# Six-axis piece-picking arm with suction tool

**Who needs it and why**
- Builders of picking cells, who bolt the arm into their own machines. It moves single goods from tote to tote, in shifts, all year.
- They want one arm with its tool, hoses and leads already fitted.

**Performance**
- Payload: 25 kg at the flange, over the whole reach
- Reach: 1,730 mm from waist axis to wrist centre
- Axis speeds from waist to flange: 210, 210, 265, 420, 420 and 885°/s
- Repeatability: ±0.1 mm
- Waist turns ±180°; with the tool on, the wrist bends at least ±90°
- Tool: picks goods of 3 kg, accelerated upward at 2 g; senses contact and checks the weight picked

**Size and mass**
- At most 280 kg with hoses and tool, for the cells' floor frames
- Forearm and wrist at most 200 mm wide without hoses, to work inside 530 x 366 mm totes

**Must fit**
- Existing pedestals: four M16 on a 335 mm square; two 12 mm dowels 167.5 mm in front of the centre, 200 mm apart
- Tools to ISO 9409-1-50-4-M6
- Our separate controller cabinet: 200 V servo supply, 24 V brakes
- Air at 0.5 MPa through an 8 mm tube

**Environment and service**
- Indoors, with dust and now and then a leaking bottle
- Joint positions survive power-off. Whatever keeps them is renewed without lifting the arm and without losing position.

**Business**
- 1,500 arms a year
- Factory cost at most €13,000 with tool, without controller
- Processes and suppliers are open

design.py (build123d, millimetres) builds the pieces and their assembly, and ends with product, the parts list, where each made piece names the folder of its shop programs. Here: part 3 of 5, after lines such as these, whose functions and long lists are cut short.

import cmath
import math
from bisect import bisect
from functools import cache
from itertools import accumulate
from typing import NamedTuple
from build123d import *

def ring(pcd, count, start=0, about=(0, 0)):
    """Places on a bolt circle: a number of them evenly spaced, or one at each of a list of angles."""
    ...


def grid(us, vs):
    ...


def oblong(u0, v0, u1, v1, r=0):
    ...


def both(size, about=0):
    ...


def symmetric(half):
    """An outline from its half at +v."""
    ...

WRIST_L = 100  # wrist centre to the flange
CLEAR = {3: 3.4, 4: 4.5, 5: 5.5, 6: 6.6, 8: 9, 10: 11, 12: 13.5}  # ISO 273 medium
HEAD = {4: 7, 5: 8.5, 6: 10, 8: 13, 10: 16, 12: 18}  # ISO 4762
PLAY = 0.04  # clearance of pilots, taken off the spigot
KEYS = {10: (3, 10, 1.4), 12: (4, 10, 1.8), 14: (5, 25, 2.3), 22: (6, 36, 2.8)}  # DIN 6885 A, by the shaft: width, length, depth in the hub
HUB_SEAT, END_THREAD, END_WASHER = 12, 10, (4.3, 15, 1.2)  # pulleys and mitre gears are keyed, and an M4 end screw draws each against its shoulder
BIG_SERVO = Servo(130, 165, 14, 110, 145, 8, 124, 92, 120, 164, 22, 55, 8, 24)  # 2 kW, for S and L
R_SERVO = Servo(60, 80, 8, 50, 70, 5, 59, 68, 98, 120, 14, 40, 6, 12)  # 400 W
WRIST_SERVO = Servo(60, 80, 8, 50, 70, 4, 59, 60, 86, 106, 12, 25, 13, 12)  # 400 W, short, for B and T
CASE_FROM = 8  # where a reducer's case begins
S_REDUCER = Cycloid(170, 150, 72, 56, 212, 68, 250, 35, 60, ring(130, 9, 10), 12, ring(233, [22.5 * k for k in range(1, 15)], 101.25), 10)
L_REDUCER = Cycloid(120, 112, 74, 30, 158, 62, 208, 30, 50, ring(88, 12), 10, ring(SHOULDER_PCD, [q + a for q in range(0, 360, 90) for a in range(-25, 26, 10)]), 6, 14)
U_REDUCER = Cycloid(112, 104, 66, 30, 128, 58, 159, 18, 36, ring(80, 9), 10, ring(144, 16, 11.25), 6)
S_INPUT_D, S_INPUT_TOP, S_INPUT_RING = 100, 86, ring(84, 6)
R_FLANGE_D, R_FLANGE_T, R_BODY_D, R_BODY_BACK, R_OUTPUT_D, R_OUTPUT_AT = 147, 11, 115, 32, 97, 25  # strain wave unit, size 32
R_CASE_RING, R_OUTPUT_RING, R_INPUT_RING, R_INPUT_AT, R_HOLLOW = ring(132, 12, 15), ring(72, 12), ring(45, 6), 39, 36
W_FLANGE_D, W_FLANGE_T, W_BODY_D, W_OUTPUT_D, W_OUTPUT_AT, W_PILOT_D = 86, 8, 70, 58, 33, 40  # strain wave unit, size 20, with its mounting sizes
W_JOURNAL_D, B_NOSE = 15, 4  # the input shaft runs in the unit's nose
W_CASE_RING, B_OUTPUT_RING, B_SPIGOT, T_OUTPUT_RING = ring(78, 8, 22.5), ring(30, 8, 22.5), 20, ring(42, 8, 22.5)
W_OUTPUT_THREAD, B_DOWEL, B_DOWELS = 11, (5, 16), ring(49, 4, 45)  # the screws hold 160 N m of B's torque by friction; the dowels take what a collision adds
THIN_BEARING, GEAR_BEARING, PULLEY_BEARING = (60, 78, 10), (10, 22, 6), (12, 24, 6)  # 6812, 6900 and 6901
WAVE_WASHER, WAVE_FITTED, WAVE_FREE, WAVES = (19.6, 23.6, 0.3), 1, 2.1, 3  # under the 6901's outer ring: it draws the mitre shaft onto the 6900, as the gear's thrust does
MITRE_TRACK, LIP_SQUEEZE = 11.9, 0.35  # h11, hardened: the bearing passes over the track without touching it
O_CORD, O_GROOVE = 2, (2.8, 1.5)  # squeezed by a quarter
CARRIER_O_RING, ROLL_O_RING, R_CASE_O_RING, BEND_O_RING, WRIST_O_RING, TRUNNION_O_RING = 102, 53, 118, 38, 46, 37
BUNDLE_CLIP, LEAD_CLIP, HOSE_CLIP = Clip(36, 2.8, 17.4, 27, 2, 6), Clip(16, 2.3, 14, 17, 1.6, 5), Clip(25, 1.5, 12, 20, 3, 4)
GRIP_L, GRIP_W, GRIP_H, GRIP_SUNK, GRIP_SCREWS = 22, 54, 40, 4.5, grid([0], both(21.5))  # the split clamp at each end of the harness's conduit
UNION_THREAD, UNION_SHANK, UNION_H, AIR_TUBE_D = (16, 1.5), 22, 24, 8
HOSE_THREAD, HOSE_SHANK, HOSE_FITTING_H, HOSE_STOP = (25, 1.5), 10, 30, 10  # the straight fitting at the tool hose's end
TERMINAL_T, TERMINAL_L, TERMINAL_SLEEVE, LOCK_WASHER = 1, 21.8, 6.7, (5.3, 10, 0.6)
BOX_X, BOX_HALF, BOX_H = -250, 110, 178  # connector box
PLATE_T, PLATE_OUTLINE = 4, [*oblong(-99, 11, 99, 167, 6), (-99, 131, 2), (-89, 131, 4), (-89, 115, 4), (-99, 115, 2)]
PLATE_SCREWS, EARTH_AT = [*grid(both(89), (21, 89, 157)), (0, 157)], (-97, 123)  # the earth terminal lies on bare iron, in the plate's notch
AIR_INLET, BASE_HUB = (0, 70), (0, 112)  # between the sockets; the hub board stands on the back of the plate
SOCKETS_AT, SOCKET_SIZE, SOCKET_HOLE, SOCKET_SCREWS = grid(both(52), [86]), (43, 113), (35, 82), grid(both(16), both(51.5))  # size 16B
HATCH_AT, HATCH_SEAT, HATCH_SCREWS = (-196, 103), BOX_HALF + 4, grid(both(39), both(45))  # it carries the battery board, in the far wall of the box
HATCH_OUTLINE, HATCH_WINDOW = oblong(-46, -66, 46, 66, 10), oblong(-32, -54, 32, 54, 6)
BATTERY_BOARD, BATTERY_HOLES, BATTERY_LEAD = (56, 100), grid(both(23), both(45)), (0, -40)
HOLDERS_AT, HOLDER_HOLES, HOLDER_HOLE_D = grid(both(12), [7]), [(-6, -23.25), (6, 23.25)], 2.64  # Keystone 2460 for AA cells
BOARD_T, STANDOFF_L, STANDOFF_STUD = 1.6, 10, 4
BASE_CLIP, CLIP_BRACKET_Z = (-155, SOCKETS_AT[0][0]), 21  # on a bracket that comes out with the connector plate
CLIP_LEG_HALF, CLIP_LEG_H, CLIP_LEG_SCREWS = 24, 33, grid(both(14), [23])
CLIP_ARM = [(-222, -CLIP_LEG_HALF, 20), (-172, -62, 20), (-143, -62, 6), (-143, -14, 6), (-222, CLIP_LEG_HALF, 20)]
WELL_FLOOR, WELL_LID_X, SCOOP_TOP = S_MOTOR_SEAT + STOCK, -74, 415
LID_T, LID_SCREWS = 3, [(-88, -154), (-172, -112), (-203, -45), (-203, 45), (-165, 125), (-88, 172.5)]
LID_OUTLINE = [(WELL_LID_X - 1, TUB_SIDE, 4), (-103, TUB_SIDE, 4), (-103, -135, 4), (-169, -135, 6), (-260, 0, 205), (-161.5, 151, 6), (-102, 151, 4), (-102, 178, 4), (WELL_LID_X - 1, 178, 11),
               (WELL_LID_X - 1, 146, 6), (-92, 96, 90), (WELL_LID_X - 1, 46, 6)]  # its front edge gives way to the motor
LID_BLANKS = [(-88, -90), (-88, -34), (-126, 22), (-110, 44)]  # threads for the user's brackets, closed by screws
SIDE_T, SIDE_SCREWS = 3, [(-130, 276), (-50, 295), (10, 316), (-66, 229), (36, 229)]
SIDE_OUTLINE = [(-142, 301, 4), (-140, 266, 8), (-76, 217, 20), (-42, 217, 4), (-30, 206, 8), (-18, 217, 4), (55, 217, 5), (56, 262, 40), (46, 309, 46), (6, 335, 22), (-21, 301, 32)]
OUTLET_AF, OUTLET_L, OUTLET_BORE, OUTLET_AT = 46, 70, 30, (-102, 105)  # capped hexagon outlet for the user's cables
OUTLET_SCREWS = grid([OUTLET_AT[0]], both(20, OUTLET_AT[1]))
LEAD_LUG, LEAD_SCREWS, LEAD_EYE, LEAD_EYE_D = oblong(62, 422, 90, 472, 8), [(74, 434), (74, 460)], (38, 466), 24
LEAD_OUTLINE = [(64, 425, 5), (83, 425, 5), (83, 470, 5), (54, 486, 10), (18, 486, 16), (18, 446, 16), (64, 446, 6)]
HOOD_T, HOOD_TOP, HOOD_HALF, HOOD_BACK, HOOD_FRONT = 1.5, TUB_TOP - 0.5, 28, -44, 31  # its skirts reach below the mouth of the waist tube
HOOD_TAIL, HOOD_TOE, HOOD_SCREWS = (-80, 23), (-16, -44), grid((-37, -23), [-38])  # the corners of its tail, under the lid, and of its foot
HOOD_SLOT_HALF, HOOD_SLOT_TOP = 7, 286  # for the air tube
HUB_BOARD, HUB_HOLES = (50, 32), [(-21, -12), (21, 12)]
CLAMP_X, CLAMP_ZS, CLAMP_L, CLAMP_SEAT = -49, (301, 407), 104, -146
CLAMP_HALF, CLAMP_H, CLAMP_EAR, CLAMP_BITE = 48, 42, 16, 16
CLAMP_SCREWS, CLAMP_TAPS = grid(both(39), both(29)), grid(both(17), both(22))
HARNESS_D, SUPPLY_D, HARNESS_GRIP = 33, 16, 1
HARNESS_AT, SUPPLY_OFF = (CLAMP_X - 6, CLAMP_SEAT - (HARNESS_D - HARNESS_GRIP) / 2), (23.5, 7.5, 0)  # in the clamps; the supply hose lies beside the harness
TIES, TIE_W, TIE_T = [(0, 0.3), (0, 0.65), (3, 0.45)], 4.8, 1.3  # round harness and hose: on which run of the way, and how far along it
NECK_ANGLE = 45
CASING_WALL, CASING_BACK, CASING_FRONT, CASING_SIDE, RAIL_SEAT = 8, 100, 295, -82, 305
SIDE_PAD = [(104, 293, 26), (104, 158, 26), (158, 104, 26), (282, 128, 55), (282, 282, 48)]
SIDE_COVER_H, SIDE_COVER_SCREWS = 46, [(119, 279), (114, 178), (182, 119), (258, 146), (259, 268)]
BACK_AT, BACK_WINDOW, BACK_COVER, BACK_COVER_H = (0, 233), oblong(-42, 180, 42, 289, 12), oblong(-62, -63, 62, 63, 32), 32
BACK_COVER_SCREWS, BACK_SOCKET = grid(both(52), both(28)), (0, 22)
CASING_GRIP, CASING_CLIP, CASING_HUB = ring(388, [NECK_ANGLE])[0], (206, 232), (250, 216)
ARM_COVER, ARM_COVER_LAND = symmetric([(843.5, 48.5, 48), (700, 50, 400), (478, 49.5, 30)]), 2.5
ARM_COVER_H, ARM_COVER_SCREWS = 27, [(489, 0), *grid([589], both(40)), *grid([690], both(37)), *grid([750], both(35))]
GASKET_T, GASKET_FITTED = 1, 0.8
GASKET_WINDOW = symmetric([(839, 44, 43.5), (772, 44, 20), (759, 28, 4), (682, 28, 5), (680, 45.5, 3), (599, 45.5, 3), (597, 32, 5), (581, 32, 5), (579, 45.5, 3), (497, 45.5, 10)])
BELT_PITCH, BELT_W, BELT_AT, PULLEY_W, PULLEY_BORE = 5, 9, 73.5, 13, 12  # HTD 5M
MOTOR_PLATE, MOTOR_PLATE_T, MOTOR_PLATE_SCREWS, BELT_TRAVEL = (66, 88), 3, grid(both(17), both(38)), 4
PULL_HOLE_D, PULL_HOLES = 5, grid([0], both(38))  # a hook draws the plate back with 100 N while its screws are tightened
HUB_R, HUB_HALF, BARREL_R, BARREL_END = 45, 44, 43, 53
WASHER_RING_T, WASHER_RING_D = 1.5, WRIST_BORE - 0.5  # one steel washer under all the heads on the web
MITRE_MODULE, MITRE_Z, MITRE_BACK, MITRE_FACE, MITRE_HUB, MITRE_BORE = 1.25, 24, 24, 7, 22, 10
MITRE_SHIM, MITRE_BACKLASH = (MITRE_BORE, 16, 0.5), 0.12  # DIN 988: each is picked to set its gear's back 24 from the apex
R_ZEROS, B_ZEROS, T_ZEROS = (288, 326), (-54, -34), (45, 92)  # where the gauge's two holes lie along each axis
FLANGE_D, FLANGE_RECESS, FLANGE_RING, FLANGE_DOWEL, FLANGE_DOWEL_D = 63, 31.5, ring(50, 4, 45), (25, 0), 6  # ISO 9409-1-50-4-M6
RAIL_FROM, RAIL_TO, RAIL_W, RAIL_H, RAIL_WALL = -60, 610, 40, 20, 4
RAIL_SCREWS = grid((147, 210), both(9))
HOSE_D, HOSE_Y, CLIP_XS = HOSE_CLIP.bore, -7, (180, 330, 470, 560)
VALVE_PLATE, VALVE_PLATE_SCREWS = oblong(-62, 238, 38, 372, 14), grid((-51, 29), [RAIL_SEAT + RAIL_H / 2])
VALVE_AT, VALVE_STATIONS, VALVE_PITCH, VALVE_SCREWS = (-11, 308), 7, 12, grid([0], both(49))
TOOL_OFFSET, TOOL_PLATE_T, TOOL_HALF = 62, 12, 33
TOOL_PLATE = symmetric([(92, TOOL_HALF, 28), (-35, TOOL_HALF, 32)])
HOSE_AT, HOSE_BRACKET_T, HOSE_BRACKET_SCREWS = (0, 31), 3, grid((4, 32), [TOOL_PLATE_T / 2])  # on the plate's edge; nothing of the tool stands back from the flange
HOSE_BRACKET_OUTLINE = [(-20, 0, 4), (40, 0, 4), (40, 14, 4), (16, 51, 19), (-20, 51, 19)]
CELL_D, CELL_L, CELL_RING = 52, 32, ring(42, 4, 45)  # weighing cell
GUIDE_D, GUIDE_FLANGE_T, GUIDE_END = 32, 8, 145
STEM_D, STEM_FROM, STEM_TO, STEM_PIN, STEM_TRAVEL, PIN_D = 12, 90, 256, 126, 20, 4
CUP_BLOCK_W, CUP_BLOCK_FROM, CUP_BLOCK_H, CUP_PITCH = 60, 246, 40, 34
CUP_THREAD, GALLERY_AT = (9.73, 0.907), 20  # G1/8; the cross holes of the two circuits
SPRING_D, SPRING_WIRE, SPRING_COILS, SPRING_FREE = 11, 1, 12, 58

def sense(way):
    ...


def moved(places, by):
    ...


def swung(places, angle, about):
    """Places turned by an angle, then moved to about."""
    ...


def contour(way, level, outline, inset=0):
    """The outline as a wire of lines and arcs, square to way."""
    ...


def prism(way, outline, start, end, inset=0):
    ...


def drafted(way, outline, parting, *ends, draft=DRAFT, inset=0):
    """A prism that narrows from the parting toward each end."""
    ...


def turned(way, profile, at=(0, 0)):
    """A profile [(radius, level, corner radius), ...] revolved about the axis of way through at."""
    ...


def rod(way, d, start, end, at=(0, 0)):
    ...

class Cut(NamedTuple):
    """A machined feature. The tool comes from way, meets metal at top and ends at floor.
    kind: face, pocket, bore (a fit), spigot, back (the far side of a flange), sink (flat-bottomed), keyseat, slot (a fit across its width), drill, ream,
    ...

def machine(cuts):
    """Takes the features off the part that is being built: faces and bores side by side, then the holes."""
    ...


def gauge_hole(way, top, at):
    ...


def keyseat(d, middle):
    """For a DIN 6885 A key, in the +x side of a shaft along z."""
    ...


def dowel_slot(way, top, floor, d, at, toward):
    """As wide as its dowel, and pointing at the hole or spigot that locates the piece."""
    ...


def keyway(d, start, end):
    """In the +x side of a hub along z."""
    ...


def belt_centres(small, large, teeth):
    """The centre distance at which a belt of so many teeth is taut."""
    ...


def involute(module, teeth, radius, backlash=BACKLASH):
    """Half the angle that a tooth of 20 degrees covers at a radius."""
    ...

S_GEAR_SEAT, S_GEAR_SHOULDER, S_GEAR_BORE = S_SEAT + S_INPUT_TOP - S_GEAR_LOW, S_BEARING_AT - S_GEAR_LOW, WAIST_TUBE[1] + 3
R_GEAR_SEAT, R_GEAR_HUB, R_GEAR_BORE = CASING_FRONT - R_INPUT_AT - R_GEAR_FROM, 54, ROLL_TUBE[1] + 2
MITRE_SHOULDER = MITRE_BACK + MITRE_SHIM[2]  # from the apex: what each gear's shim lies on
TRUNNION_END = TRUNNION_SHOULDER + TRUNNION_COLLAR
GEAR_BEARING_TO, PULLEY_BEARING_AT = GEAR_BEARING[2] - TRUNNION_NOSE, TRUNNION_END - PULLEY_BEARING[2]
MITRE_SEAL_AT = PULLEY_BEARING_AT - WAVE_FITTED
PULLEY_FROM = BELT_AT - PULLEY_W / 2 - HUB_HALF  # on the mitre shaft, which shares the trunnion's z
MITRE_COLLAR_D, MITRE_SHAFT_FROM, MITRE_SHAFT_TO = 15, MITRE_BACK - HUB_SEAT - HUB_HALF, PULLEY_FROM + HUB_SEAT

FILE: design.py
MITRE_SHAFT_PROFILE = [(MITRE_BORE / 2 - 0.5, MITRE_SHAFT_FROM), (MITRE_BORE / 2, MITRE_SHAFT_FROM + 0.5), (MITRE_BORE / 2, GEAR_BEARING_TO), (MITRE_TRACK / 2 - 0.25, GEAR_BEARING_TO),
                       (MITRE_TRACK / 2, GEAR_BEARING_TO + 1), (MITRE_TRACK / 2, MITRE_SEAL_AT), (PULLEY_BORE / 2, PULLEY_BEARING_AT), (PULLEY_BORE / 2, TRUNNION_END),
                       (MITRE_COLLAR_D / 2, TRUNNION_END), (MITRE_COLLAR_D / 2, PULLEY_FROM),
                       (PULLEY_BORE / 2, PULLEY_FROM), (PULLEY_BORE / 2, MITRE_SHAFT_TO - 0.5), (PULLEY_BORE / 2 - 0.5, MITRE_SHAFT_TO)]
MITRE_SHAFT_KEYSEATS = [keyseat(MITRE_BORE, MITRE_SHAFT_FROM + HUB_SEAT / 2), keyseat(PULLEY_BORE, MITRE_SHAFT_TO - HUB_SEAT / 2)]
MITRE_SHAFT_THREADS = [Cut("end screw", "tap", "-Z", MITRE_SHAFT_FROM, MITRE_SHAFT_FROM + END_THREAD, 4), Cut("end screw", "tap", "+Z", MITRE_SHAFT_TO, MITRE_SHAFT_TO - END_THREAD, 4)]


def make_mitre_shaft():
    with BuildPart() as shaft:
        add(turned("Z", [(0, MITRE_SHAFT_FROM), *MITRE_SHAFT_PROFILE, (0, MITRE_SHAFT_TO)]))
        machine([*MITRE_SHAFT_KEYSEATS, *MITRE_SHAFT_THREADS])
    return shaft.part


FLANGE_PILOT, FLANGE_WAY = 2, 20
FLANGE_FROM = BARREL_END + W_OUTPUT_AT - FLANGE_PILOT
FLANGE_T, FLANGE_RECESS_DEEP = WRIST_L - FLANGE_FROM, 6
FLANGE_CUTS = [Cut("screw seats", "sink", "+Z", FLANGE_T, FLANGE_T - 8, 7.5, T_OUTPUT_RING),
               Cut("output screws", "drill", "+Z", FLANGE_T - 8, FLANGE_PILOT - 1, CLEAR[4], T_OUTPUT_RING),
               Cut("dowel hole", "ream", "+Z", FLANGE_T, FLANGE_T - 7, FLANGE_DOWEL_D, [FLANGE_DOWEL]),
               Cut("tool screws", "tap", "+Z", FLANGE_T, FLANGE_T - 9, 6, FLANGE_RING)]
FLANGE_ZERO = gauge_hole("-X", -FLANGE_D / 2, (0, T_ZEROS[1] - FLANGE_FROM))

def make_tool_flange():
    with BuildPart() as flange:
        add(rod("Z", FLANGE_D, 0, FLANGE_T))
        chamfer(flange.edges().filter_by(GeomType.CIRCLE), 0.8)
        machine([Cut("recess", "bore", "+Z", FLANGE_T, FLANGE_T - FLANGE_RECESS_DEEP, FLANGE_RECESS, lead=0.5),
                 Cut("pilot on the reducer", "bore", "-Z", 0, FLANGE_PILOT, W_OUTPUT_D, lead=0.3), *FLANGE_CUTS, FLANGE_ZERO])
        Hole(FLANGE_WAY / 2)
    return flange.part


# ================================================================ tool
GUIDE_FROM = TOOL_PLATE_T + CELL_L
GUIDE_L, SLOT_W = GUIDE_END - GUIDE_FROM, PIN_D + 0.3
GUIDE_SLOT = oblong(-SLOT_W / 2, STEM_PIN - GUIDE_FROM - STEM_TRAVEL - PIN_D / 2, SLOT_W / 2, STEM_PIN - GUIDE_FROM + PIN_D / 2, SLOT_W / 2 - 0.05)
GUIDE_PROFILE = [(GUIDE_D / 2 - 1, GUIDE_L), (GUIDE_D / 2, GUIDE_L - 1), (GUIDE_D / 2, GUIDE_FLANGE_T), (CELL_D / 2, GUIDE_FLANGE_T), (CELL_D / 2, 0)]
GUIDE_CUTS = [Cut("flange screws", "drill", "-Z", 0, GUIDE_FLANGE_T + 1, CLEAR[4], CELL_RING),
              *(Cut("slot for the cross pin", "pocket", way, sense(way) * GUIDE_D / 2, sense(way) * (STEM_D / 2 - 1), GUIDE_SLOT) for way in ("-Y", "+Y"))]
STEM_L, STEM_PLAY = STEM_TO - STEM_FROM, 0.08  # 0.05 in the anodised bore
STEM_CUTS = [Cut("cross pin", "ream", "+Y", STEM_D / 2, -STEM_D / 2 - 1, PIN_D, [(0, STEM_PIN - STEM_FROM)])]
STEM_THREAD = Cut("block screw", "tap", "+Z", STEM_L, STEM_L - 12, 6)
CELL_PLACES = moved(CELL_RING, (TOOL_OFFSET, 0))
TOOL_SPIGOT_L = 4
TOOL_SLOT_PLAY = 0.03  # the anodised slot slips over the flange's m6 dowel
TOOL_PLATE_CUTS = [
    Cut("seats of the flange screws", "sink", "+Z", TOOL_PLATE_T, 4.5, 11, FLANGE_RING),
    Cut("flange screws", "drill", "+Z", 4.5, -1, CLEAR[6], FLANGE_RING),
    Cut("seats of the cell screws", "sink", "-Z", 0, 4.5, 8, CELL_PLACES),
    Cut("cell screws", "drill", "-Z", 4.5, TOOL_PLATE_T + 1, CLEAR[4], CELL_PLACES),
    dowel_slot("-Z", 0, 7, FLANGE_DOWEL_D + TOOL_SLOT_PLAY, FLANGE_DOWEL, toward=(0, 0)),
    Cut("screws of the hose bracket", "tap", "+Y", TOOL_HALF, TOOL_HALF - 11, 5, HOSE_BRACKET_SCREWS),
]
CUP_PLACES, PORT_PLACES = grid(both(CUP_PITCH / 2), both(CUP_PITCH / 2)), grid(both(CUP_PITCH / 2), [0])
CUP_BLOCK_OUTLINE = oblong(-CUP_BLOCK_W / 2, -CUP_BLOCK_W / 2, CUP_BLOCK_W / 2, CUP_BLOCK_W / 2, 6)
GALLERIES = grid(both(CUP_PITCH / 2), [GALLERY_AT])
CUP_BLOCK_CUTS = [
    Cut("seat of the stem", "bore", "-Z", 0, STEM_TO - CUP_BLOCK_FROM, STEM_D, lead=0.5),
    Cut("tube fittings", "tap", "-Z", 0, 6, 5, PORT_PLACES),
    Cut("ways to the galleries", "drill", "-Z", 6, GALLERY_AT, 4, PORT_PLACES),
    Cut("seat of the stem screw", "sink", "+Z", CUP_BLOCK_H, CUP_BLOCK_H - 10, 11),
    Cut("stem screw", "drill", "+Z", CUP_BLOCK_H - 10, STEM_TO - CUP_BLOCK_FROM - 1, CLEAR[6]),
    Cut("cups", "tap", "+Z", CUP_BLOCK_H, CUP_BLOCK_H - 9, CUP_THREAD, CUP_PLACES),
    Cut("ways to the galleries", "drill", "+Z", CUP_BLOCK_H - 9, GALLERY_AT, 4, CUP_PLACES),
    Cut("galleries", "drill", "+Y", CUP_BLOCK_W / 2, -CUP_PITCH / 2 - 3, 4, GALLERIES),
    Cut("gallery plugs", "tap", "+Y", CUP_BLOCK_W / 2, CUP_BLOCK_W / 2 - 6.5, 5, GALLERIES),
]


def make_tool_plate():
    with BuildPart() as plate:
        add(prism("Z", TOOL_PLATE, 0, TOOL_PLATE_T))
        add(rod("Z", FLANGE_RECESS - PLAY, -TOOL_SPIGOT_L, 0))
        chamfer(plate.faces().sort_by(Axis.Z)[0].edges(), 0.5)
        machine(TOOL_PLATE_CUTS)
    return plate.part


def make_stem_guide():
    with BuildPart() as guide:
        add(turned("Z", [(0, GUIDE_L), *GUIDE_PROFILE, (0, 0)]))
        Hole(STEM_D / 2)
        machine(GUIDE_CUTS)
    return guide.part


def make_stem():
    with BuildPart() as stem:
        add(rod("Z", STEM_D - STEM_PLAY, 0, STEM_L))
        chamfer(stem.edges().filter_by(GeomType.CIRCLE), 0.4)
        machine([*STEM_CUTS, STEM_THREAD])
    return stem.part


def make_stem_spring():
    """The room that its coils take"""
    with BuildPart() as spring:
        add(rod("Z", SPRING_D, 0, STEM_FROM - GUIDE_FROM))
        Hole(SPRING_D / 2 - SPRING_WIRE)
    return spring.part


def make_cup_block():
    with BuildPart() as block:
        add(prism("Z", CUP_BLOCK_OUTLINE, 0, CUP_BLOCK_H))
        machine(CUP_BLOCK_CUTS)
    return block.part


# ================================================================ pieces cut from profiles
CLAMP_SECTION = [(-CLAMP_HALF, 0, 1), (-CLAMP_HALF, CLAMP_EAR - 2, 4), (-30, CLAMP_H, 8), (30, CLAMP_H, 8), (CLAMP_HALF, CLAMP_EAR - 2, 4), (CLAMP_HALF, 0, 1),
                 (28, 0, 1), (28, HARNESS_D - HARNESS_GRIP, 16), (-28, HARNESS_D - HARNESS_GRIP, 16), (-28, 0, 1)]
CLAMP_CUTS = [
    Cut("hollow ends", "pocket", "+Z", CLAMP_H, -0.5, 70, grid([0], both(CLAMP_L / 2 - CLAMP_BITE + 35))),
    Cut("screw seats", "sink", "+Z", CLAMP_H, CLAMP_EAR, 11, CLAMP_SCREWS),
    Cut("screw holes", "drill", "+Z", CLAMP_EAR, -1, CLEAR[6], CLAMP_SCREWS),
    Cut("user's holes", "tap", "+Z", CLAMP_H, HARNESS_D - 5, 5, CLAMP_TAPS),
]
RAIL_SECTION = oblong(-RAIL_W / 2, 0, RAIL_W / 2, RAIL_H, 2)
CLIP_SCREWS = grid(CLIP_XS, [HOSE_Y + HOSE_CLIP.reach])
RAIL_CUTS = [
    Cut("ways for the screws", "drill", "+Z", RAIL_H, RAIL_H - RAIL_WALL - 1, 11, RAIL_SCREWS),
    Cut("screw holes", "drill", "+Z", RAIL_WALL, -1, CLEAR[6], RAIL_SCREWS),
    Cut("clip screws", "tap", "+Z", RAIL_H, RAIL_H - RAIL_WALL - 2, 4, CLIP_SCREWS),
    Cut("ways for the plate screws", "drill", "+Y", RAIL_W / 2, RAIL_W / 2 - RAIL_WALL - 1, 8, moved(VALVE_PLATE_SCREWS, (0, -RAIL_SEAT))),
    Cut("valve plate screws", "drill", "+Y", RAIL_WALL - RAIL_W / 2, -RAIL_W / 2 - 1, CLEAR[4], moved(VALVE_PLATE_SCREWS, (0, -RAIL_SEAT))),
]
OUTLET_WAY = 22
OUTLET_CUTS = [
    Cut("bore", "bore", "+Z", OUTLET_L / 2, 5 - OUTLET_L / 2, OUTLET_BORE, lead=0.5),
    Cut("way into the turret", "drill", "-Y", -OUTLET_AF / 2, -10, OUTLET_WAY),
    Cut("screws", "tap", "-Y", -OUTLET_AF / 2, 2.5 - OUTLET_BORE / 2, 5, [(0, y - OUTLET_AT[1]) for _, y in OUTLET_SCREWS]),
]


def make_harness_clamp():
    with BuildPart() as clamp:
        add(prism("Y", CLAMP_SECTION, *both(CLAMP_L / 2)))
        machine(CLAMP_CUTS)
    return clamp.part


def make_rail():
    with BuildPart() as rail:
        add(prism("X", RAIL_SECTION, RAIL_FROM, RAIL_TO))
        add(prism("X", [corner[:2] for corner in RAIL_SECTION], RAIL_FROM, RAIL_TO, RAIL_WALL), mode=Mode.SUBTRACT)
        machine(RAIL_CUTS)
    return rail.part


def make_cable_outlet():
    with BuildPart() as outlet:
        with BuildSketch():
            RegularPolygon(OUTLET_AF / 2, 6, major_radius=False)
        extrude(amount=OUTLET_L / 2, both=True)
        machine(OUTLET_CUTS)
    return outlet.part


# ================================================================ sheet pieces and boards
class Sheet(NamedTuple):
    thickness: float
    outline: object  # its corners, or a diameter
    holes: list  # diameter and places
    windows: list = []
    taps: list = []  # thread and places


SOCKET_PLACES = [screw for at in SOCKETS_AT for screw in moved(SOCKET_SCREWS, at)]
CLIP_LEG_PLACES = moved(CLIP_LEG_SCREWS, (0, CLIP_BRACKET_Z))
CONNECTOR_PLATE = Sheet(PLATE_T, PLATE_OUTLINE, [(CLEAR[5], PLATE_SCREWS + CLIP_LEG_PLACES), (UNION_THREAD[0] + 0.5, [AIR_INLET])],
                        [moved(oblong(-SOCKET_HOLE[0] / 2, -SOCKET_HOLE[1] / 2, SOCKET_HOLE[0] / 2, SOCKET_HOLE[1] / 2, 2), at) for at in SOCKETS_AT],
                        [(4, SOCKET_PLACES), (3, moved(HUB_HOLES, BASE_HUB))])
BATTERY_HATCH = Sheet(PLATE_T, HATCH_OUTLINE, [(CLEAR[5], HATCH_SCREWS)], [], [(3, BATTERY_HOLES)])
HATCH_GASKET = Sheet(GASKET_T, HATCH_OUTLINE, [(CLEAR[5], HATCH_SCREWS)], [HATCH_WINDOW])
CONNECTOR_GASKET = Sheet(GASKET_T, PLATE_OUTLINE, [(CLEAR[5], PLATE_SCREWS)], [oblong(-77, 18, 77, 144, 6)])
CASING_GASKET = Sheet(GASKET_T, SIDE_PAD, [(CLEAR[5], SIDE_COVER_SCREWS), (CLEAR[4], swung(GRIP_SCREWS, NECK_ANGLE, CASING_GRIP))],
                      [[(124, 269, 6), (124, 168, 6), (162.5, 129.5, 6), (228, 129.5, 6), (272, 173.5, 6), (272, 242, 6), (245, 269, 6)]])  # it also lies under the conduit's clamp
REAR_GASKET = Sheet(GASKET_T, BACK_COVER, [(CLEAR[5], BACK_COVER_SCREWS)], [oblong(-42, -53, 42, 53, 12)])
TURRET_LID = Sheet(LID_T, LID_OUTLINE, [(CLEAR[5], LID_SCREWS + OUTLET_SCREWS), (OUTLET_WAY, [OUTLET_AT])], [], [(4, LID_BLANKS)])
TURRET_SIDE = Sheet(SIDE_T, SIDE_OUTLINE, [(CLEAR[5], SIDE_SCREWS)])
LEAD_BRACKET = Sheet(PLATE_T, LEAD_OUTLINE, [(CLEAR[5], LEAD_SCREWS), (LEAD_EYE_D, [LEAD_EYE])])
WRIST_MOTOR_RING = ring(WRIST_SERVO.pcd, 4, 45)
BELT_PLATE = Sheet(MOTOR_PLATE_T, oblong(-MOTOR_PLATE[0] / 2, -MOTOR_PLATE[1] / 2, MOTOR_PLATE[0] / 2, MOTOR_PLATE[1] / 2, 4),
                   [(WRIST_SERVO.pilot + 0.6, [(0, 0)]), (CLEAR[4], WRIST_MOTOR_RING), (PULL_HOLE_D, PULL_HOLES)],
                   [moved(oblong(-BELT_TRAVEL - CLEAR[4] / 2, -CLEAR[4] / 2, BELT_TRAVEL + CLEAR[4] / 2, CLEAR[4] / 2, CLEAR[4] / 2), at) for at in MOTOR_PLATE_SCREWS])
VALVE_BRACKET = Sheet(PLATE_T, VALVE_PLATE, [], [], [(4, VALVE_PLATE_SCREWS + moved(VALVE_SCREWS, VALVE_AT))])
COVER_GASKET = Sheet(GASKET_T, ARM_COVER, [(CLEAR[4], ARM_COVER_SCREWS)], [GASKET_WINDOW])
WASHER_RING = Sheet(WASHER_RING_T, WASHER_RING_D, [(B_SPIGOT + 0.5, [(0, 0)]), (CLEAR[5], B_OUTPUT_RING)])
HOSE_BRACKET = Sheet(HOSE_BRACKET_T, HOSE_BRACKET_OUTLINE, [(CLEAR[5], HOSE_BRACKET_SCREWS), (HOSE_THREAD[0] + 0.5, [HOSE_AT])])


def flat_piece(size):
    with BuildPart() as piece:
        with BuildSketch():
            add(Face(contour("Z", 0, size.outline) if isinstance(size.outline, list) else Wire.make_circle(size.outline / 2)))
            for d, places in size.holes + size.taps:
                with Locations(*places):
                    Circle(d / 2, mode=Mode.SUBTRACT)
            for window in size.windows:
                add(Face(contour("Z", 0, window)), mode=Mode.SUBTRACT)
        extrude(amount=size.thickness, dir=(0, 0, 1))
    return piece.part


def make_connector_plate():
    return flat_piece(CONNECTOR_PLATE)


def make_turret_lid():
    return flat_piece(TURRET_LID)


def make_turret_side_cover():
    return flat_piece(TURRET_SIDE)


def make_lead_bracket():
    return flat_piece(LEAD_BRACKET)


def make_motor_plate():
    return flat_piece(BELT_PLATE)


def make_valve_plate():
    return flat_piece(VALVE_BRACKET)


def make_cover_gasket():
    return flat_piece(COVER_GASKET)


def make_battery_hatch():
    return flat_piece(BATTERY_HATCH)


def make_hatch_gasket():
    return flat_piece(HATCH_GASKET)


def make_connector_gasket():
    return flat_piece(CONNECTOR_GASKET)


def make_casing_gasket():
    return flat_piece(CASING_GASKET)


def make_rear_gasket():
    return flat_piece(REAR_GASKET)


def make_washer_ring():
    return flat_piece(WASHER_RING)


def make_hose_bracket():
    return flat_piece(HOSE_BRACKET)


CLIP_BRACKET_CUTS = [Cut("plate screws", "tap", "-X", BOX_X, BOX_X + PLATE_T + 2, 5, CLIP_LEG_SCREWS),
                     Cut("clip screw", "tap", "+Z", PLATE_T, -2, BUNDLE_CLIP.screw, moved([BASE_CLIP], (0, BUNDLE_CLIP.reach)))]
HOOD_BEND = 2 * HOOD_T  # outside; every bend has one thickness as its inside radius
HOOD_LOW, HOOD_FLAT_HALF, HOOD_FLAT_FRONT = WELL_FLOOR + HOOD_BEND, HOOD_HALF - HOOD_BEND, HOOD_FRONT - HOOD_BEND


def make_clip_bracket():
    t = PLATE_T
    with BuildPart() as bracket:
        add(prism("Z", [(BOX_X, -CLIP_LEG_HALF), *CLIP_ARM, (BOX_X, CLIP_LEG_HALF)], 0, CLIP_LEG_H))
        add(prism("Y", [(0, 0), (BOX_X, 0, 2 * t), (BOX_X, CLIP_LEG_H), (BOX_X + t, CLIP_LEG_H), (BOX_X + t, t, t), (0, t)], *both(BOX_HALF)), mode=Mode.INTERSECT)
        machine(CLIP_BRACKET_CUTS)
    return bracket.part


def make_waist_hood():
    t, bend, half, under, (toe_x, toe_y) = HOOD_T, HOOD_BEND, HOOD_HALF, HOOD_TOP - HOOD_T, HOOD_TOE
    with BuildPart() as hood:
        add(prism("X", [(half, HOOD_LOW), (half, HOOD_TOP, bend), (-half, HOOD_TOP, bend), (-half, HOOD_LOW), (t - half, HOOD_LOW), (t - half, under, t), (half - t, under, t),
                        (half - t, HOOD_LOW)], HOOD_BACK, HOOD_FLAT_FRONT))
        add(prism("Y", [(HOOD_BACK, HOOD_TOP), (HOOD_FRONT, HOOD_TOP, bend), (HOOD_FRONT, HOOD_LOW), (HOOD_FRONT - t, HOOD_LOW), (HOOD_FRONT - t, under, t), (HOOD_BACK, under)],
                  *both(HOOD_FLAT_HALF)))
        add(prism("Z", symmetric([(HOOD_BACK, HOOD_FLAT_HALF, 0), (*HOOD_TAIL, 4)]), under, HOOD_TOP))
        add(prism("X", [(toe_y, WELL_FLOOR), (t - half, WELL_FLOOR, bend), (t - half, HOOD_SLOT_TOP), (-half, HOOD_SLOT_TOP), (-half, WELL_FLOOR + t, t), (toe_y, WELL_FLOOR + t)],
                  HOOD_BACK, toe_x))
        add(prism("X", oblong(-HOOD_SLOT_HALF, 0, HOOD_SLOT_HALF, HOOD_SLOT_TOP, HOOD_SLOT_HALF), HOOD_FLAT_FRONT, HOOD_FRONT), mode=Mode.SUBTRACT)
        add([rod("Z", CLEAR[5], WELL_FLOOR, HOOD_LOW, at) for at in HOOD_SCREWS], mode=Mode.SUBTRACT)
    return hood.part


def bare_board(size, holes, *more):
    return flat_piece(Sheet(BOARD_T, oblong(-size[0] / 2, -size[1] / 2, size[0] / 2, size[1] / 2), [(3.2, holes), *more]))


def make_battery_board():
    return bare_board(BATTERY_BOARD, BATTERY_HOLES, (HOLDER_HOLE_D, [hole for at in HOLDERS_AT for hole in moved(HOLDER_HOLES, at)]))


def make_hub_board():
    return bare_board(HUB_BOARD, HUB_HOLES)


# ================================================================ bought parts: fasteners, bearings, seals
def revolved(*profile):
    with BuildPart() as part:
        add(turned("Z", profile))
    return part.part


def hexagon(across, start, end):
    return prism("Z", ring(across / math.cos(math.pi / 6), 6), start, end)


@cache
def make_screw(standard, d, length):
    tip = min(0.12 * d, 0.6)
    shank = [(0, -length), (d / 2 - tip, -length), (d / 2, tip - length), (d / 2, 0)]
    key = {3: 2, 4: 3, 5: 4, 6: 5, 8: 6, 10: 8, 12: 10}[d]
    if standard == "ISO4762":
        head, high, deep = [(HEAD[d] / 2, 0), (HEAD[d] / 2, 0.9 * d), (HEAD[d] / 2 - 0.1 * d, d)], d, 0.55 * d
    elif standard == "ISO7380":
        head, high, deep, key = [(0.95 * d, 0), (0.95 * d, 0.08 * d), (0.86 * d, 0.22 * d), (0.38 * d, 0.55 * d)], 0.55 * d, 0.33 * d, max(key - 1, 2.5)
    elif standard == "ISO7045":
        head, high, deep = [(2.8, 0), (2.8, 1.4), (1.8, 2.4)], 2.4, 1.4
    else:  # ISO4026
        head, high, deep, key = [], 0, 0.39 * length, d / 2
    with BuildPart() as screw:
        add(turned("Z", [*shank, *head, (0, high)]))
        add(hexagon(key, high - deep, high), mode=Mode.SUBTRACT)
    return screw.part


def make_ring(bore, outside, width):
    return revolved(*oblong(bore / 2, 0, outside / 2, width))


def make_small_bearing_ring(size, outer):
    bore, outside, width = size[0] / 2, size[1] / 2, size[2]
    if not outer:
        return revolved(*oblong(bore, 0, bore + 1.9, width))
    return revolved((bore + 2.2, 0.4), (outside - 1.6, 0.4), (outside - 1.6, 0), (outside, 0), (outside, width), (outside - 1.6, width), (outside - 1.6, width - 0.4), (bore + 2.2, width - 0.4))


def make_wave_washer():
    """At its fitted height, with its lower crests on z = 0."""
    bore, outside, thickness = WAVE_WASHER
    rise, angles = (WAVE_FITTED - thickness) / 2, list(range(0, 360, 10))
    rims = [Edge.make_spline([(*at, rise + rise * math.cos(math.radians(WAVES * angle))) for at, angle in zip(ring(d, angles), angles)], periodic=True) for d in (bore, outside)]
    with BuildPart() as washer:
        extrude(Face.make_surface_from_curves(*rims), amount=thickness, dir=(0, 0, 1))
    return washer.part


def make_pin(d, length, ridges=0):
    """ridges: how much thicker a grooved pin is in its middle third, once it is driven in."""
    edge, r = d / 10, d / 2
    middle = [(r, length / 3), (r + ridges / 2, length / 3 + 1), (r + ridges / 2, 2 * length / 3 - 1), (r, 2 * length / 3)] if ridges else []
    return revolved((0, 0), (r - edge, 0), (r, edge), *middle, (r, length - edge), (r - edge, length), (0, length))


def make_key(d):
    """DIN 6885 A, as it lies in a shaft of diameter d, with its middle at z = 0."""
    slot = keyseat(d, 0)
    with BuildPart() as key:
        add(prism("X", slot.size, slot.floor, slot.floor + KEYS[d][0]))
    return key.part


def key_at(servo):
    return -(servo.collar + servo.reach) / 2


def make_thin_bearing_ring(outer):
    bore, outside, width = THIN_BEARING
    pitch = (bore + outside) / 4
    with BuildPart() as race:
        add(turned("Z", oblong(pitch + 1.4, 0, outside / 2, width, 0.4) if outer else oblong(bore / 2, 0, pitch - 1.4, width, 0.4)))
        with Locations((0, 0, width / 2)):
            Torus(pitch, 2.3, mode=Mode.SUBTRACT)
    return race.part


def make_thin_bearing_balls():
    pitch = (THIN_BEARING[0] + THIN_BEARING[1]) / 4
    with BuildPart() as balls:
        with Locations((0, 0, THIN_BEARING[2] / 2)):
            Torus(pitch, 0.9)
            with PolarLocations(pitch, 20):
                Sphere(2.25)
    return balls.part


def make_lip_seal(shaft, bore, width, squeeze=0):
    """The open side, toward the grease, is +z; the free lip stands by squeeze inside the shaft."""
    r, out, wall = shaft / 2, bore / 2, min(2, (bore - shaft) / 8)
    return revolved((r + 1.8, 0), (out - 0.6, 0), (out, 0.8), (out, width), (out - wall, width), (out - wall, 2), (r + 3, 2), (r + 2.6, width - 0.5), (r + 1.8, width - 0.5),
                    (r - squeeze, 0.72 * width), (r + 1.6, 0.3 * width))


def make_o_ring(bore):
    with BuildPart() as seal:
        Torus((bore + O_CORD) / 2, O_CORD / 2)
    return seal.part


def o_groove(bore, face, into):
    middle = (bore + O_CORD) / 2
    return turned("Z", oblong(middle - O_GROOVE[0] / 2, face, middle + O_GROOVE[0] / 2, face + into * O_GROOVE[1]))


def make_screw_plug():
    with BuildPart() as plug:
        add(turned("Z", [(0, -8), (4.4, -8), (5, -7.4), (5, 0), (7, 0), (7, 3, 0.5), (0, 3)]))
        add(hexagon(5, -2, 3), mode=Mode.SUBTRACT)
    return plug.part


def make_taper_plug():
    """DIN 906; its taper is left out"""
    with BuildPart() as plug:
        add(turned("Z", [(0, -8), (4.4, -8), (5, -7.4), (5, 0), (0, 0)]))
        add(hexagon(5, -4, 0), mode=Mode.SUBTRACT)
    return plug.part


def make_standoff():
    with BuildPart() as standoff:
        add([hexagon(5.5, 0, STANDOFF_L), rod("Z", 3, -STANDOFF_STUD, 0)])
        add(rod("Z", 3, STANDOFF_L - 6, STANDOFF_L), mode=Mode.SUBTRACT)
    return standoff.part


# ================================================================ bought parts: motors and reducers
def socket_heights(servo):
    """Where the power and the encoder socket stand, on the motor's -x side."""
    return servo.stator - servo.socket / 2 - 1, servo.brake + servo.socket / 2 + 2


def socket_reach(servo):
    return servo.body / 2 + servo.socket / 2


def make_stator(servo):
    half, r = servo.flange / 2, servo.body / 2
    with BuildPart() as stator:
        add(prism("Z", oblong(-half, -half, half, half), 0, servo.thick) & rod("Z", servo.corners, 0, servo.thick))
        add(rod("Z", servo.pilot - PLAY, -servo.thick / 4, 0))
        chamfer(stator.faces().sort_by(Axis.Z)[0].edges(), 0.5)
        add(rod("Z", servo.body - 6 * (r > 40), servo.thick, servo.stator))
        if r > 40:
            with Locations((0, 0, (servo.thick + servo.stator) / 2)):
                with PolarLocations(r - 3, 24, 7.5):
                    Box(6, 6, servo.stator - servo.thick)  # cooling ribs
        if servo is not WRIST_SERVO:
            add(o_groove(ROLL_O_RING if servo is R_SERVO else servo.pilot + 5, 0, 1), mode=Mode.SUBTRACT)
        add(rod("X", servo.socket, -socket_reach(servo), 8 - r, (0, socket_heights(servo)[0])))
        add(rod("Z", 0.56 * servo.body + 1, servo.thick + 4, servo.stator - 6), mode=Mode.SUBTRACT)
        Hole(servo.shaft / 2 + 3.05)
        with Locations(*ring(servo.pcd, 4, 45)):
            Hole((servo.screw if servo is WRIST_SERVO else CLEAR[servo.screw]) / 2)
    return stator.part


def make_rotor(servo):
    journal, magnets, r = servo.shaft / 2 + 3, 0.28 * servo.body, servo.shaft / 2
    with BuildPart() as rotor:
        add(turned("Z", [(0, -servo.reach), (r - 0.5, -servo.reach), (r, 0.5 - servo.reach), (r, -servo.collar), (journal, -servo.collar), (journal, servo.thick + 5),
                         (magnets, servo.thick + 5), (magnets, servo.stator - 7), (journal, servo.stator - 7), (journal, servo.brake - 2), (4, servo.brake - 2),
                         (4, servo.brake + 8), (0, servo.brake + 8)]))
        machine([keyseat(servo.shaft, key_at(servo))])
        add(rod("Z", servo.screw, -servo.reach, 2.6 * servo.screw - servo.reach), mode=Mode.SUBTRACT)
    return rotor.part


def make_brake(servo):
    r = servo.body / 2
    return revolved((servo.shaft / 2 + 3.5, servo.stator), (r - 1, servo.stator), (r - 1, servo.brake, 3), (servo.shaft / 2 + 3.5, servo.brake))


def make_encoder(servo):
    half = 0.34 * servo.body
    with BuildPart() as cap:
        add(drafted("Z", oblong(-half, -half, half, half, half / 2.6), servo.brake, servo.encoder, draft=15))
        fillet(cap.faces().sort_by(Axis.Z)[-1].edges(), 2)
        add(rod("X", 0.75 * servo.socket, -socket_reach(servo), 0, (0, socket_heights(servo)[1])))
        add(rod("Z", 8.5, servo.brake, servo.brake + 9), mode=Mode.SUBTRACT)
    return cap.part


MAIN_BEARING, OUTPUT_SEAL_W = (8, 11), 6  # radial section and width


def main_bearings_at(size):
    return CASE_FROM + OUTPUT_SEAL_W + 1, size.case_end - MAIN_BEARING[1] - 2


def o_ring_of(size):
    return size.case + 2


def make_cycloid_case(size):
    r = (size.case - PLAY) / 2
    with BuildPart() as case:
        add(turned("Z", [(0, CASE_FROM), (r, CASE_FROM), (r, size.flange_from), (size.flange / 2, size.flange_from), (size.flange / 2, size.flange_to), (r, size.flange_to),
                         (r, size.case_end - 0.8), (r - 0.8, size.case_end), (0, size.case_end)]))
        Hole(size.core / 2 + 0.5)
        add(rod("Z", size.core + 2 * MAIN_BEARING[0], CASE_FROM, CASE_FROM + OUTPUT_SEAL_W), mode=Mode.SUBTRACT)
        add([rod("Z", size.core + 2 * MAIN_BEARING[0], z, z + MAIN_BEARING[1]) for z in main_bearings_at(size)], mode=Mode.SUBTRACT)
        add(o_groove(o_ring_of(size), size.flange_to, -1), mode=Mode.SUBTRACT)
        with Locations(*size.case_ring):
            Hole((size.case_screw if size is L_REDUCER else CLEAR[size.case_screw]) / 2)
    return case.part


def make_cycloid_carrier(size):
    hub = (size.hub - PLAY) / 2
    with BuildPart() as carrier:
        add(turned("Z", [(size.bore / 2, 0), (hub - 0.5, 0), (hub, 0.5), (hub, CASE_FROM - 1), (size.core / 2, CASE_FROM - 1), (size.core / 2, size.length),
                         (size.bore / 2, size.length)]))
        add(o_groove(CARRIER_O_RING, 0, 1), mode=Mode.SUBTRACT)
        if size is S_REDUCER:
            add([rod("Z", size.carrier_screw, 0, 24, at) for at in size.carrier_ring] + [rod("Z", 70.1, 49, size.length)], mode=Mode.SUBTRACT)
        else:
            with Locations(*[(*at, size.length) for at in size.carrier_ring]):
                CounterBoreHole(CLEAR[size.carrier_screw] / 2, HEAD[size.carrier_screw] / 2 + 0.5, size.sunk)
            if size is U_REDUCER:
                add(rod("Z", 42, size.length - 8, size.length), mode=Mode.SUBTRACT)
    return carrier.part


def make_main_bearing(size):
    """One of the angular-contact pair, with its balls' way."""
    with BuildPart() as bearing:
        add(turned("Z", oblong(size.core / 2 + 0.04, 0, size.core / 2 + MAIN_BEARING[0], MAIN_BEARING[1], 0.5)))
        add(turned("Z", oblong(size.core / 2 + 3, -1, size.core / 2 + 5, 2.5)), mode=Mode.SUBTRACT)
    return bearing.part


def make_output_seal(size):
    return make_lip_seal(size.core, size.core + 2 * MAIN_BEARING[0], OUTPUT_SEAL_W, squeeze=0.9)


def make_centre_pinion():
    """The hollow input of the waist reducer."""
    with BuildPart() as part:
        add([rod("Z", 70, 50, S_INPUT_TOP - 10), rod("Z", S_INPUT_D - PLAY, S_INPUT_TOP - 10, S_INPUT_TOP)])
        Hole(S_GEAR_BORE / 2)
        with Locations(*S_INPUT_RING):
            Hole(3)
    return part.part


INPUT_SCREW_AT, L_GEAR_DEEP = 66, 14  # the shoulder's input gear meshes with the spur gears just inside its reducer's carrier


def make_input_gear(length):
    """The input of a shoulder or elbow reducer, as it sits on the motor's shaft; its teeth are not drawn."""
    servo = BIG_SERVO
    with BuildPart() as gear:
        add(turned("Z", [(servo.shaft / 2, -servo.collar), (18, -servo.collar), (18, -62), (12, -65), (12, 14 - length), (14.5, 12 - length), (14.5, -length), (7, -length),
                         (7, -INPUT_SCREW_AT), (4.5, -INPUT_SCREW_AT), (4.5, -servo.reach - 1), (servo.shaft / 2, -servo.reach - 1)]))
        add(keyway(servo.shaft, -servo.reach - 1, 0), mode=Mode.SUBTRACT)
    return gear.part


def make_roll_reducer_case():
    r = (R_BODY_D - PLAY) / 2
    with BuildPart() as case:
        add(turned("Z", [(22.05, -R_BODY_BACK), (r - 0.8, -R_BODY_BACK), (r, 0.8 - R_BODY_BACK), (r, 0), (R_FLANGE_D / 2, 0), (R_FLANGE_D / 2, R_FLANGE_T), (r, R_FLANGE_T),
                         (r, R_OUTPUT_AT - 4), (R_OUTPUT_D / 2 + 0.03, R_OUTPUT_AT - 4), (R_OUTPUT_D / 2 + 0.03, 2), (40.5, 2), (40.5, -23), (22.05, -23)]))
        add(o_groove(R_CASE_O_RING, 0, 1), mode=Mode.SUBTRACT)
        with Locations(*R_CASE_RING):
            Hole(CLEAR[5] / 2)
    return case.part


def make_roll_reducer_output():
    r = (R_OUTPUT_D - PLAY) / 2
    with BuildPart() as output:  # with its flexspline
        add(turned("Z", [(22.5, R_OUTPUT_AT), (r, R_OUTPUT_AT), (r, 2.3), (40.2, 2.3), (40.2, -22), (39.2, -22), (39.2, 2.3), (22.5, 2.3)]))
        add(o_groove(ROLL_O_RING, R_OUTPUT_AT, -1), mode=Mode.SUBTRACT)
        add([rod("Z", 5, R_OUTPUT_AT - 10, R_OUTPUT_AT, at) for at in R_OUTPUT_RING], mode=Mode.SUBTRACT)
    return output.part


def make_roll_reducer_input():
    with BuildPart() as shaft:  # with its wave generator
        add([rod("Z", 44, -R_INPUT_AT, R_OUTPUT_AT - 1), rod("Z", R_GEAR_HUB, -R_INPUT_AT, -R_BODY_BACK - 0.5), rod("Z", 78, -21, -9)])
        Hole(R_HOLLOW / 2)
        add([rod("Z", 4, -R_INPUT_AT, 6 - R_INPUT_AT, at) for at in R_INPUT_RING], mode=Mode.SUBTRACT)
    return shaft.part


T_NOSE = BARREL_END - MITRE_SHOULDER - 1  # it carries the input's bearing right behind the mitre gear

def make_wrist_reducer_case(nose):
    r, pilot, way = (W_BODY_D - PLAY) / 2, (W_PILOT_D - PLAY) / 2, W_JOURNAL_D / 2 + 0.05
    with BuildPart() as case:
        add(turned("Z", [(way, -nose), (pilot - 0.5, -nose), (pilot, 0.5 - nose), (pilot, 0), (W_FLANGE_D / 2, 0), (W_FLANGE_D / 2, W_FLANGE_T), (r, W_FLANGE_T),
                         (r, W_OUTPUT_AT - 4.8), (r - 0.8, W_OUTPUT_AT - 4), (W_OUTPUT_D / 2 + 0.03, W_OUTPUT_AT - 4), (W_OUTPUT_D / 2 + 0.03, 3), (way, 3)]))
        if nose == T_NOSE:
            add(o_groove(WRIST_O_RING, 0, 1), mode=Mode.SUBTRACT)
        with Locations(*W_CASE_RING):
            Hole(CLEAR[4] / 2)
    return case.part


def make_wrist_reducer_output(screw, places, spigot=0):
    r = (W_OUTPUT_D - PLAY) / 2
    with BuildPart() as output:  # with its flexspline
        add(turned("Z", [(0, W_OUTPUT_AT), (r, W_OUTPUT_AT), (r, 3.3), (r - 1.5, 3.3), (r - 1.5, 19), (0, 19)]))
        if spigot:
            add(rod("Z", spigot - PLAY, W_OUTPUT_AT, W_OUTPUT_AT + 3))
            add([o_groove(BEND_O_RING, W_OUTPUT_AT, -1), *(rod("Z", B_DOWEL[0], W_OUTPUT_AT - B_DOWEL[1] / 2, W_OUTPUT_AT, at) for at in B_DOWELS)], mode=Mode.SUBTRACT)
        add([rod("Z", screw, W_OUTPUT_AT - W_OUTPUT_THREAD, W_OUTPUT_AT, at) for at in places], mode=Mode.SUBTRACT)
    return output.part


B_INPUT_END, T_INPUT_END = -B_NOSE - 1 - HUB_SEAT, MITRE_BACK - HUB_SEAT - BARREL_END


def make_wrist_reducer_input(nose, d, end):
    journal, cam = W_JOURNAL_D / 2, W_OUTPUT_D / 2 - 2
    with BuildPart() as shaft:  # with its wave generator
        add(turned("Z", [(0, end), (d / 2 - 0.5, end), (d / 2, end + 0.5), (d / 2, -nose - 1), (journal, -nose - 1), (journal, 3.5), (cam, 3.5), (cam, 13), (0, 13)]))
        machine([keyseat(d, end + HUB_SEAT / 2)])
        add(rod("Z", 4, end, end + END_THREAD), mode=Mode.SUBTRACT)
    return shaft.part


# ================================================================ bought parts: belts and mitre gears
BELT_LAND, BELT_BACK, BELT_TOOTH = 0.57, 1.17, [(0.58, 1.94), (1.07, 1.61), (1.44, 0.97), (1.8, 0)]  # HTD 5M
PULLEY_GROOVE = [(0.75, 2.16), (1.3, 1.75), (1.7, 1), (2.05, -0.2)]
MITRE_FRONT = MITRE_BACK - HUB_SEAT - 0.5  # from the apex: the face under the end washer


def belt_path(belt):
    """Pitch radii, the slant and length of the runs, and the centre distance."""
    r1, r2, centres = belt[0] * BELT_PITCH / math.tau, belt[1] * BELT_PITCH / math.tau, belt_centres(*belt)
    slant = math.asin((r1 - r2) / centres)
    return r1, r2, slant, centres * math.cos(slant), centres


def on_belt(belt, s, h):
    """The point s along the loop, clockwise from the top of the motor's pulley, and h outside the pitch line."""
    r1, r2, a, run, centres = belt_path(belt)
    wrap = r2 * (math.pi - 2 * a)
    if s < run:
        point = cmath.rect(r1 + h, math.pi / 2 - a) + cmath.rect(s, -a)
    elif s < run + wrap:
        point = centres + cmath.rect(r2 + h, math.pi / 2 - a - (s - run) / r2)
    elif s < 2 * run + wrap:
        point = centres + cmath.rect(r2 + h, a - math.pi / 2) - cmath.rect(s - run - wrap, a)
    else:
        point = cmath.rect(r1 + h, a - math.pi / 2 - (s - 2 * run - wrap) / r1)
    return point.real, point.imag


def pulley_turns(belt):
    """The angles at which the two pulleys' grooves take the belt's teeth."""
    r1, r2, a, run, _ = belt_path(belt)
    return math.degrees(math.pi / 2 - a + BELT_PITCH / 2 / r1), math.degrees(math.pi / 2 - a - (BELT_PITCH / 2 - run) % BELT_PITCH / r2)


def make_belt(belt):
    r1, r2, a, run, centres = belt_path(belt)
    tooth = [(-u, deep) for u, deep in BELT_TOOTH[::-1]] + BELT_TOOTH
    tops = [on_belt(belt, s, BELT_BACK) for s in (0, run)]
    with BuildPart() as loop:
        with BuildSketch():
            with BuildLine():
                Line(*tops)
                ThreePointArc(tops[1], (centres + r2 + BELT_BACK, 0), (tops[1][0], -tops[1][1]))
                Line((tops[1][0], -tops[1][1]), (tops[0][0], -tops[0][1]))
                ThreePointArc((tops[0][0], -tops[0][1]), (-r1 - BELT_BACK, 0), tops[0])
            make_face()
            add(Face(Wire.make_polygon([on_belt(belt, (k + 0.5) * BELT_PITCH + u, -BELT_LAND - deep) for k in range(belt[2]) for u, deep in tooth])), mode=Mode.SUBTRACT)
        extrude(amount=BELT_W / 2, both=True)
    return loop.part


@cache
def make_pulley(teeth, *flanged):
    """flanged: the sides that have a flange; the belt comes on from +z."""
    tip = teeth * BELT_PITCH / math.tau - BELT_LAND - 0.01
    groove = [(tip - deep, -u) for u, deep in PULLEY_GROOVE[::-1]] + [(tip - deep, u) for u, deep in PULLEY_GROOVE]
    with BuildPart() as pulley:
        with BuildSketch():
            Circle(tip)
            with PolarLocations(0, teeth):
                Polygon(*groove[::-1], align=None, mode=Mode.SUBTRACT)
        extrude(amount=PULLEY_W / 2, both=True)
        add([rod("Z", 2 * tip + 5, side * (PULLEY_W / 2 - 1.2), side * PULLEY_W / 2) for side in flanged])
        Hole(PULLEY_BORE / 2)
        add(keyway(PULLEY_BORE, *both(PULLEY_W / 2)), mode=Mode.SUBTRACT)
    return pulley.part


def make_mitre_gear():
    """The apex of its cone is the origin, its hub lies along +z. Its curved teeth are drawn straight"""
    pitch, virtual = MITRE_MODULE * MITRE_Z / 2, MITRE_Z * math.sqrt(2)
    flank = []
    for out in (-1.25, -0.6, 0, 0.5, 1):
        rise = out * MITRE_MODULE / math.sqrt(2)
        flank.append(((pitch + rise) / (pitch - rise), involute(MITRE_MODULE, virtual, pitch * math.sqrt(2) + out * MITRE_MODULE, MITRE_BACKLASH) * math.sqrt(2)))
    rays = [cmath.rect(slope, k * math.tau / MITRE_Z + side * angle) for k in range(MITRE_Z) for side in (-1, 1) for slope, angle in flank[::-side]]
    toe = 2 * pitch - MITRE_FACE * math.sqrt(2)
    with BuildPart() as gear:
        add(Solid.make_loft([Wire.make_polygon([(z * ray.real, z * ray.imag, z) for ray in rays]) for z in (7, MITRE_BACK + 1)], ruled=True))
        add(turned("Z", [(MITRE_BORE / 2, MITRE_FRONT), (toe - MITRE_FRONT, MITRE_FRONT), (toe - 8, 8), (2 * pitch - 8, 8), (2 * pitch - 17, 17), (MITRE_HUB / 2, 17),
                         (MITRE_HUB / 2, MITRE_BACK), (MITRE_BORE / 2, MITRE_BACK)]), mode=Mode.INTERSECT)
        add(keyway(MITRE_BORE, 0, MITRE_BACK), mode=Mode.SUBTRACT)
    return gear.part


# ================================================================ bought parts: electrics and air
def make_base_socket():
    """Bulkhead housing with its insert and locking levers; the insert reaches through the plate."""
    (w, h), (hole_w, hole_h) = (v / 2 for v in SOCKET_SIZE), (v / 2 for v in SOCKET_HOLE)
    with BuildPart() as socket:
        add([prism("Z", oblong(-w, -h, w, h, 4), 0, 4), prism("Z", oblong(-w + 2, -h + 10, w - 2, h - 10, 4), 4, 28),
             prism("Z", oblong(0.5 - hole_w, 0.5 - hole_h, hole_w - 0.5, hole_h - 0.5, 2), -26, 0)])
        add(prism("Z", oblong(-w + 5, -h + 13, w - 5, h - 13, 2), 14, 28), mode=Mode.SUBTRACT)
        add([prism("X", oblong(side * 22 - 9, 10, side * 22 + 9, 32, 4), *sorted((flank * (w - 2), flank * (w + 1)))) for side in (-1, 1) for flank in (-1, 1)])
        with Locations(*SOCKET_SCREWS):
            Hole(CLEAR[4] / 2)
    return socket.part


def make_ring_terminal():
    """Its sleeve points along +x."""
    with BuildPart() as terminal:
        add([rod("Z", 9.5, 0, TERMINAL_T), prism("Z", oblong(0, -2.5, 10, 2.5), 0, TERMINAL_T), rod("X", TERMINAL_SLEEVE, 8.3, TERMINAL_L, (0, TERMINAL_SLEEVE / 2 + 0.05))])
        Hole(5.3 / 2)
    return terminal.part


def make_air_union(hose):
    """The tube goes into its threaded tail, and a tube or hose into its head."""
    with BuildPart() as union:
        add([rod("Z", UNION_THREAD[0], -UNION_SHANK, 0), hexagon(max(hose + 6, 19), 0, 6), rod("Z", hose + 6, 6, UNION_H)])
        add([rod("Z", AIR_TUBE_D, -UNION_SHANK, 14 - UNION_SHANK), rod("Z", hose, UNION_H - 14, UNION_H)], mode=Mode.SUBTRACT)
        Hole(3)
    return union.part


def make_conduit_clamp(upper):
    """One half; the conduit runs along x, and the mouths of the bore are rounded."""
    r, half = (HARNESS_D - HARNESS_GRIP) / 2, GRIP_L / 2
    with BuildPart() as clamp:
        add(prism("Z", oblong(-half, -GRIP_W / 2, half, GRIP_W / 2, 2), upper * GRIP_H / 2, (upper + 1) * GRIP_H / 2))
        add(turned("X", [(0, -half), (r + 2, -half), (r, 3 - half, 5), (r, half - 3, 5), (r + 2, half), (0, half)], (0, GRIP_H / 2)), mode=Mode.SUBTRACT)
        with Locations(*[(*at, GRIP_H) for at in GRIP_SCREWS]):
            CounterBoreHole(CLEAR[4] / 2, 3.75, GRIP_SUNK, GRIP_H)
    return clamp.part


def make_cable_tie():
    """Drawn tight round the harness, whose middle is the origin, and round the supply hose on +x."""
    big, small, apart = HARNESS_D / 2, SUPPLY_D / 2, math.hypot(*SUPPLY_OFF)
    slant = math.acos((big - small) / apart)

    def loop(out):
        a, b = cmath.rect(big + out, slant), apart + cmath.rect(small + out, slant)
        return Face(Wire([Edge.make_line((a.real, a.imag), (b.real, b.imag)), Edge.make_three_point_arc((b.real, b.imag), (apart + small + out, 0), (b.real, -b.imag)),
                          Edge.make_line((b.real, -b.imag), (a.real, -a.imag)), Edge.make_three_point_arc((a.real, -a.imag), (-big - out, 0), (a.real, a.imag))]))

    with BuildPart() as tie:
        with BuildSketch():
            add(loop(TIE_T))
            add(loop(0), mode=Mode.SUBTRACT)
        extrude(amount=TIE_W / 2, both=True)
        add(prism("Z", oblong(apart + small + 0.5, -4, apart + small + 6, 4), -4, 4))  # head
    return tie.part


def make_gland(thread, high, leads=()):
    with BuildPart() as gland:
        add([rod("Z", thread, -8, 0), hexagon(thread + 4, 0, 5), rod("Z", thread, 5, 9), hexagon(thread + 3, 9, high - 4), rod("Z", thread, high - 4, high)])
        for d, *at in leads:
            with Locations(tuple(at)):
                Hole(d / 2)
    return gland.part


def make_nut(thread, across, high):
    with BuildPart() as nut:
        add(hexagon(across, 0, high))
        Hole(thread / 2)
    return nut.part


def make_grommet():
    r = LEAD_EYE_D / 2
    return revolved((r - 2.5, -2), (r - 0.5, -2), (r + 1, -0.5), (r + 1, 0), (r, 0), (r, PLATE_T), (r + 3, PLATE_T), (r + 3, PLATE_T + 2), (r - 2.5, PLATE_T + 2))


def make_outlet_cap():
    r = OUTLET_BORE / 2 + 0.3  # squeezed into the bore
    return revolved((0, 4), (r + 5, 4, 2), (r + 5, 0), (r, 0), (r, -9), (r - 1, -10), (r - 2.5, -10), (r - 2.5, 1.5), (0, 1.5))


def make_clip(size):
    """A P-clip. What it holds runs along x; the screw stands on +y."""
    ends = both(size.width / 2)
    with BuildPart() as clip:
        add([rod("X", 2 * size.middle, *ends, (0, size.middle)), prism("Z", oblong(ends[0], 0, ends[1], size.reach + size.screw + 2), 0, size.foot)])
        add([rod("X", size.bore, *ends, (0, size.middle)), rod("Z", size.screw + 0.4, 0, size.foot, (0, size.reach))], mode=Mode.SUBTRACT)
    return clip.part


VALVE_HALF, VALVE_BASE, VALVE_H = 26, 12, 38


def make_valve_bank():
    half = VALVE_STATIONS * VALVE_PITCH / 2
    with BuildPart() as bank:
        add(prism("Z", oblong(-VALVE_HALF - 2, -half - 12, VALVE_HALF + 2, half + 12, 3), 0, VALVE_BASE))
        for k in range(VALVE_STATIONS):
            y = (k + 0.5) * VALVE_PITCH - half
            add([prism("Z", oblong(-VALVE_HALF, y - 5.3, VALVE_HALF, y + 5.3), VALVE_BASE, VALVE_H), rod("X", 9, 0, VALVE_HALF + 5, (y, VALVE_H - 12))])
        with Locations(*VALVE_SCREWS):
            Hole(CLEAR[4] / 2)
    return bank.part


def make_hose_fitting():
    with BuildPart() as fitting:
        add([rod("Z", HOSE_THREAD[0], -HOSE_SHANK, 0), hexagon(30, 0, 6), rod("Z", 29.5, 6, HOSE_FITTING_H)])
        add(rod("Z", HOSE_D, HOSE_STOP, HOSE_FITTING_H), mode=Mode.SUBTRACT)
        Hole(10)
    return fitting.part
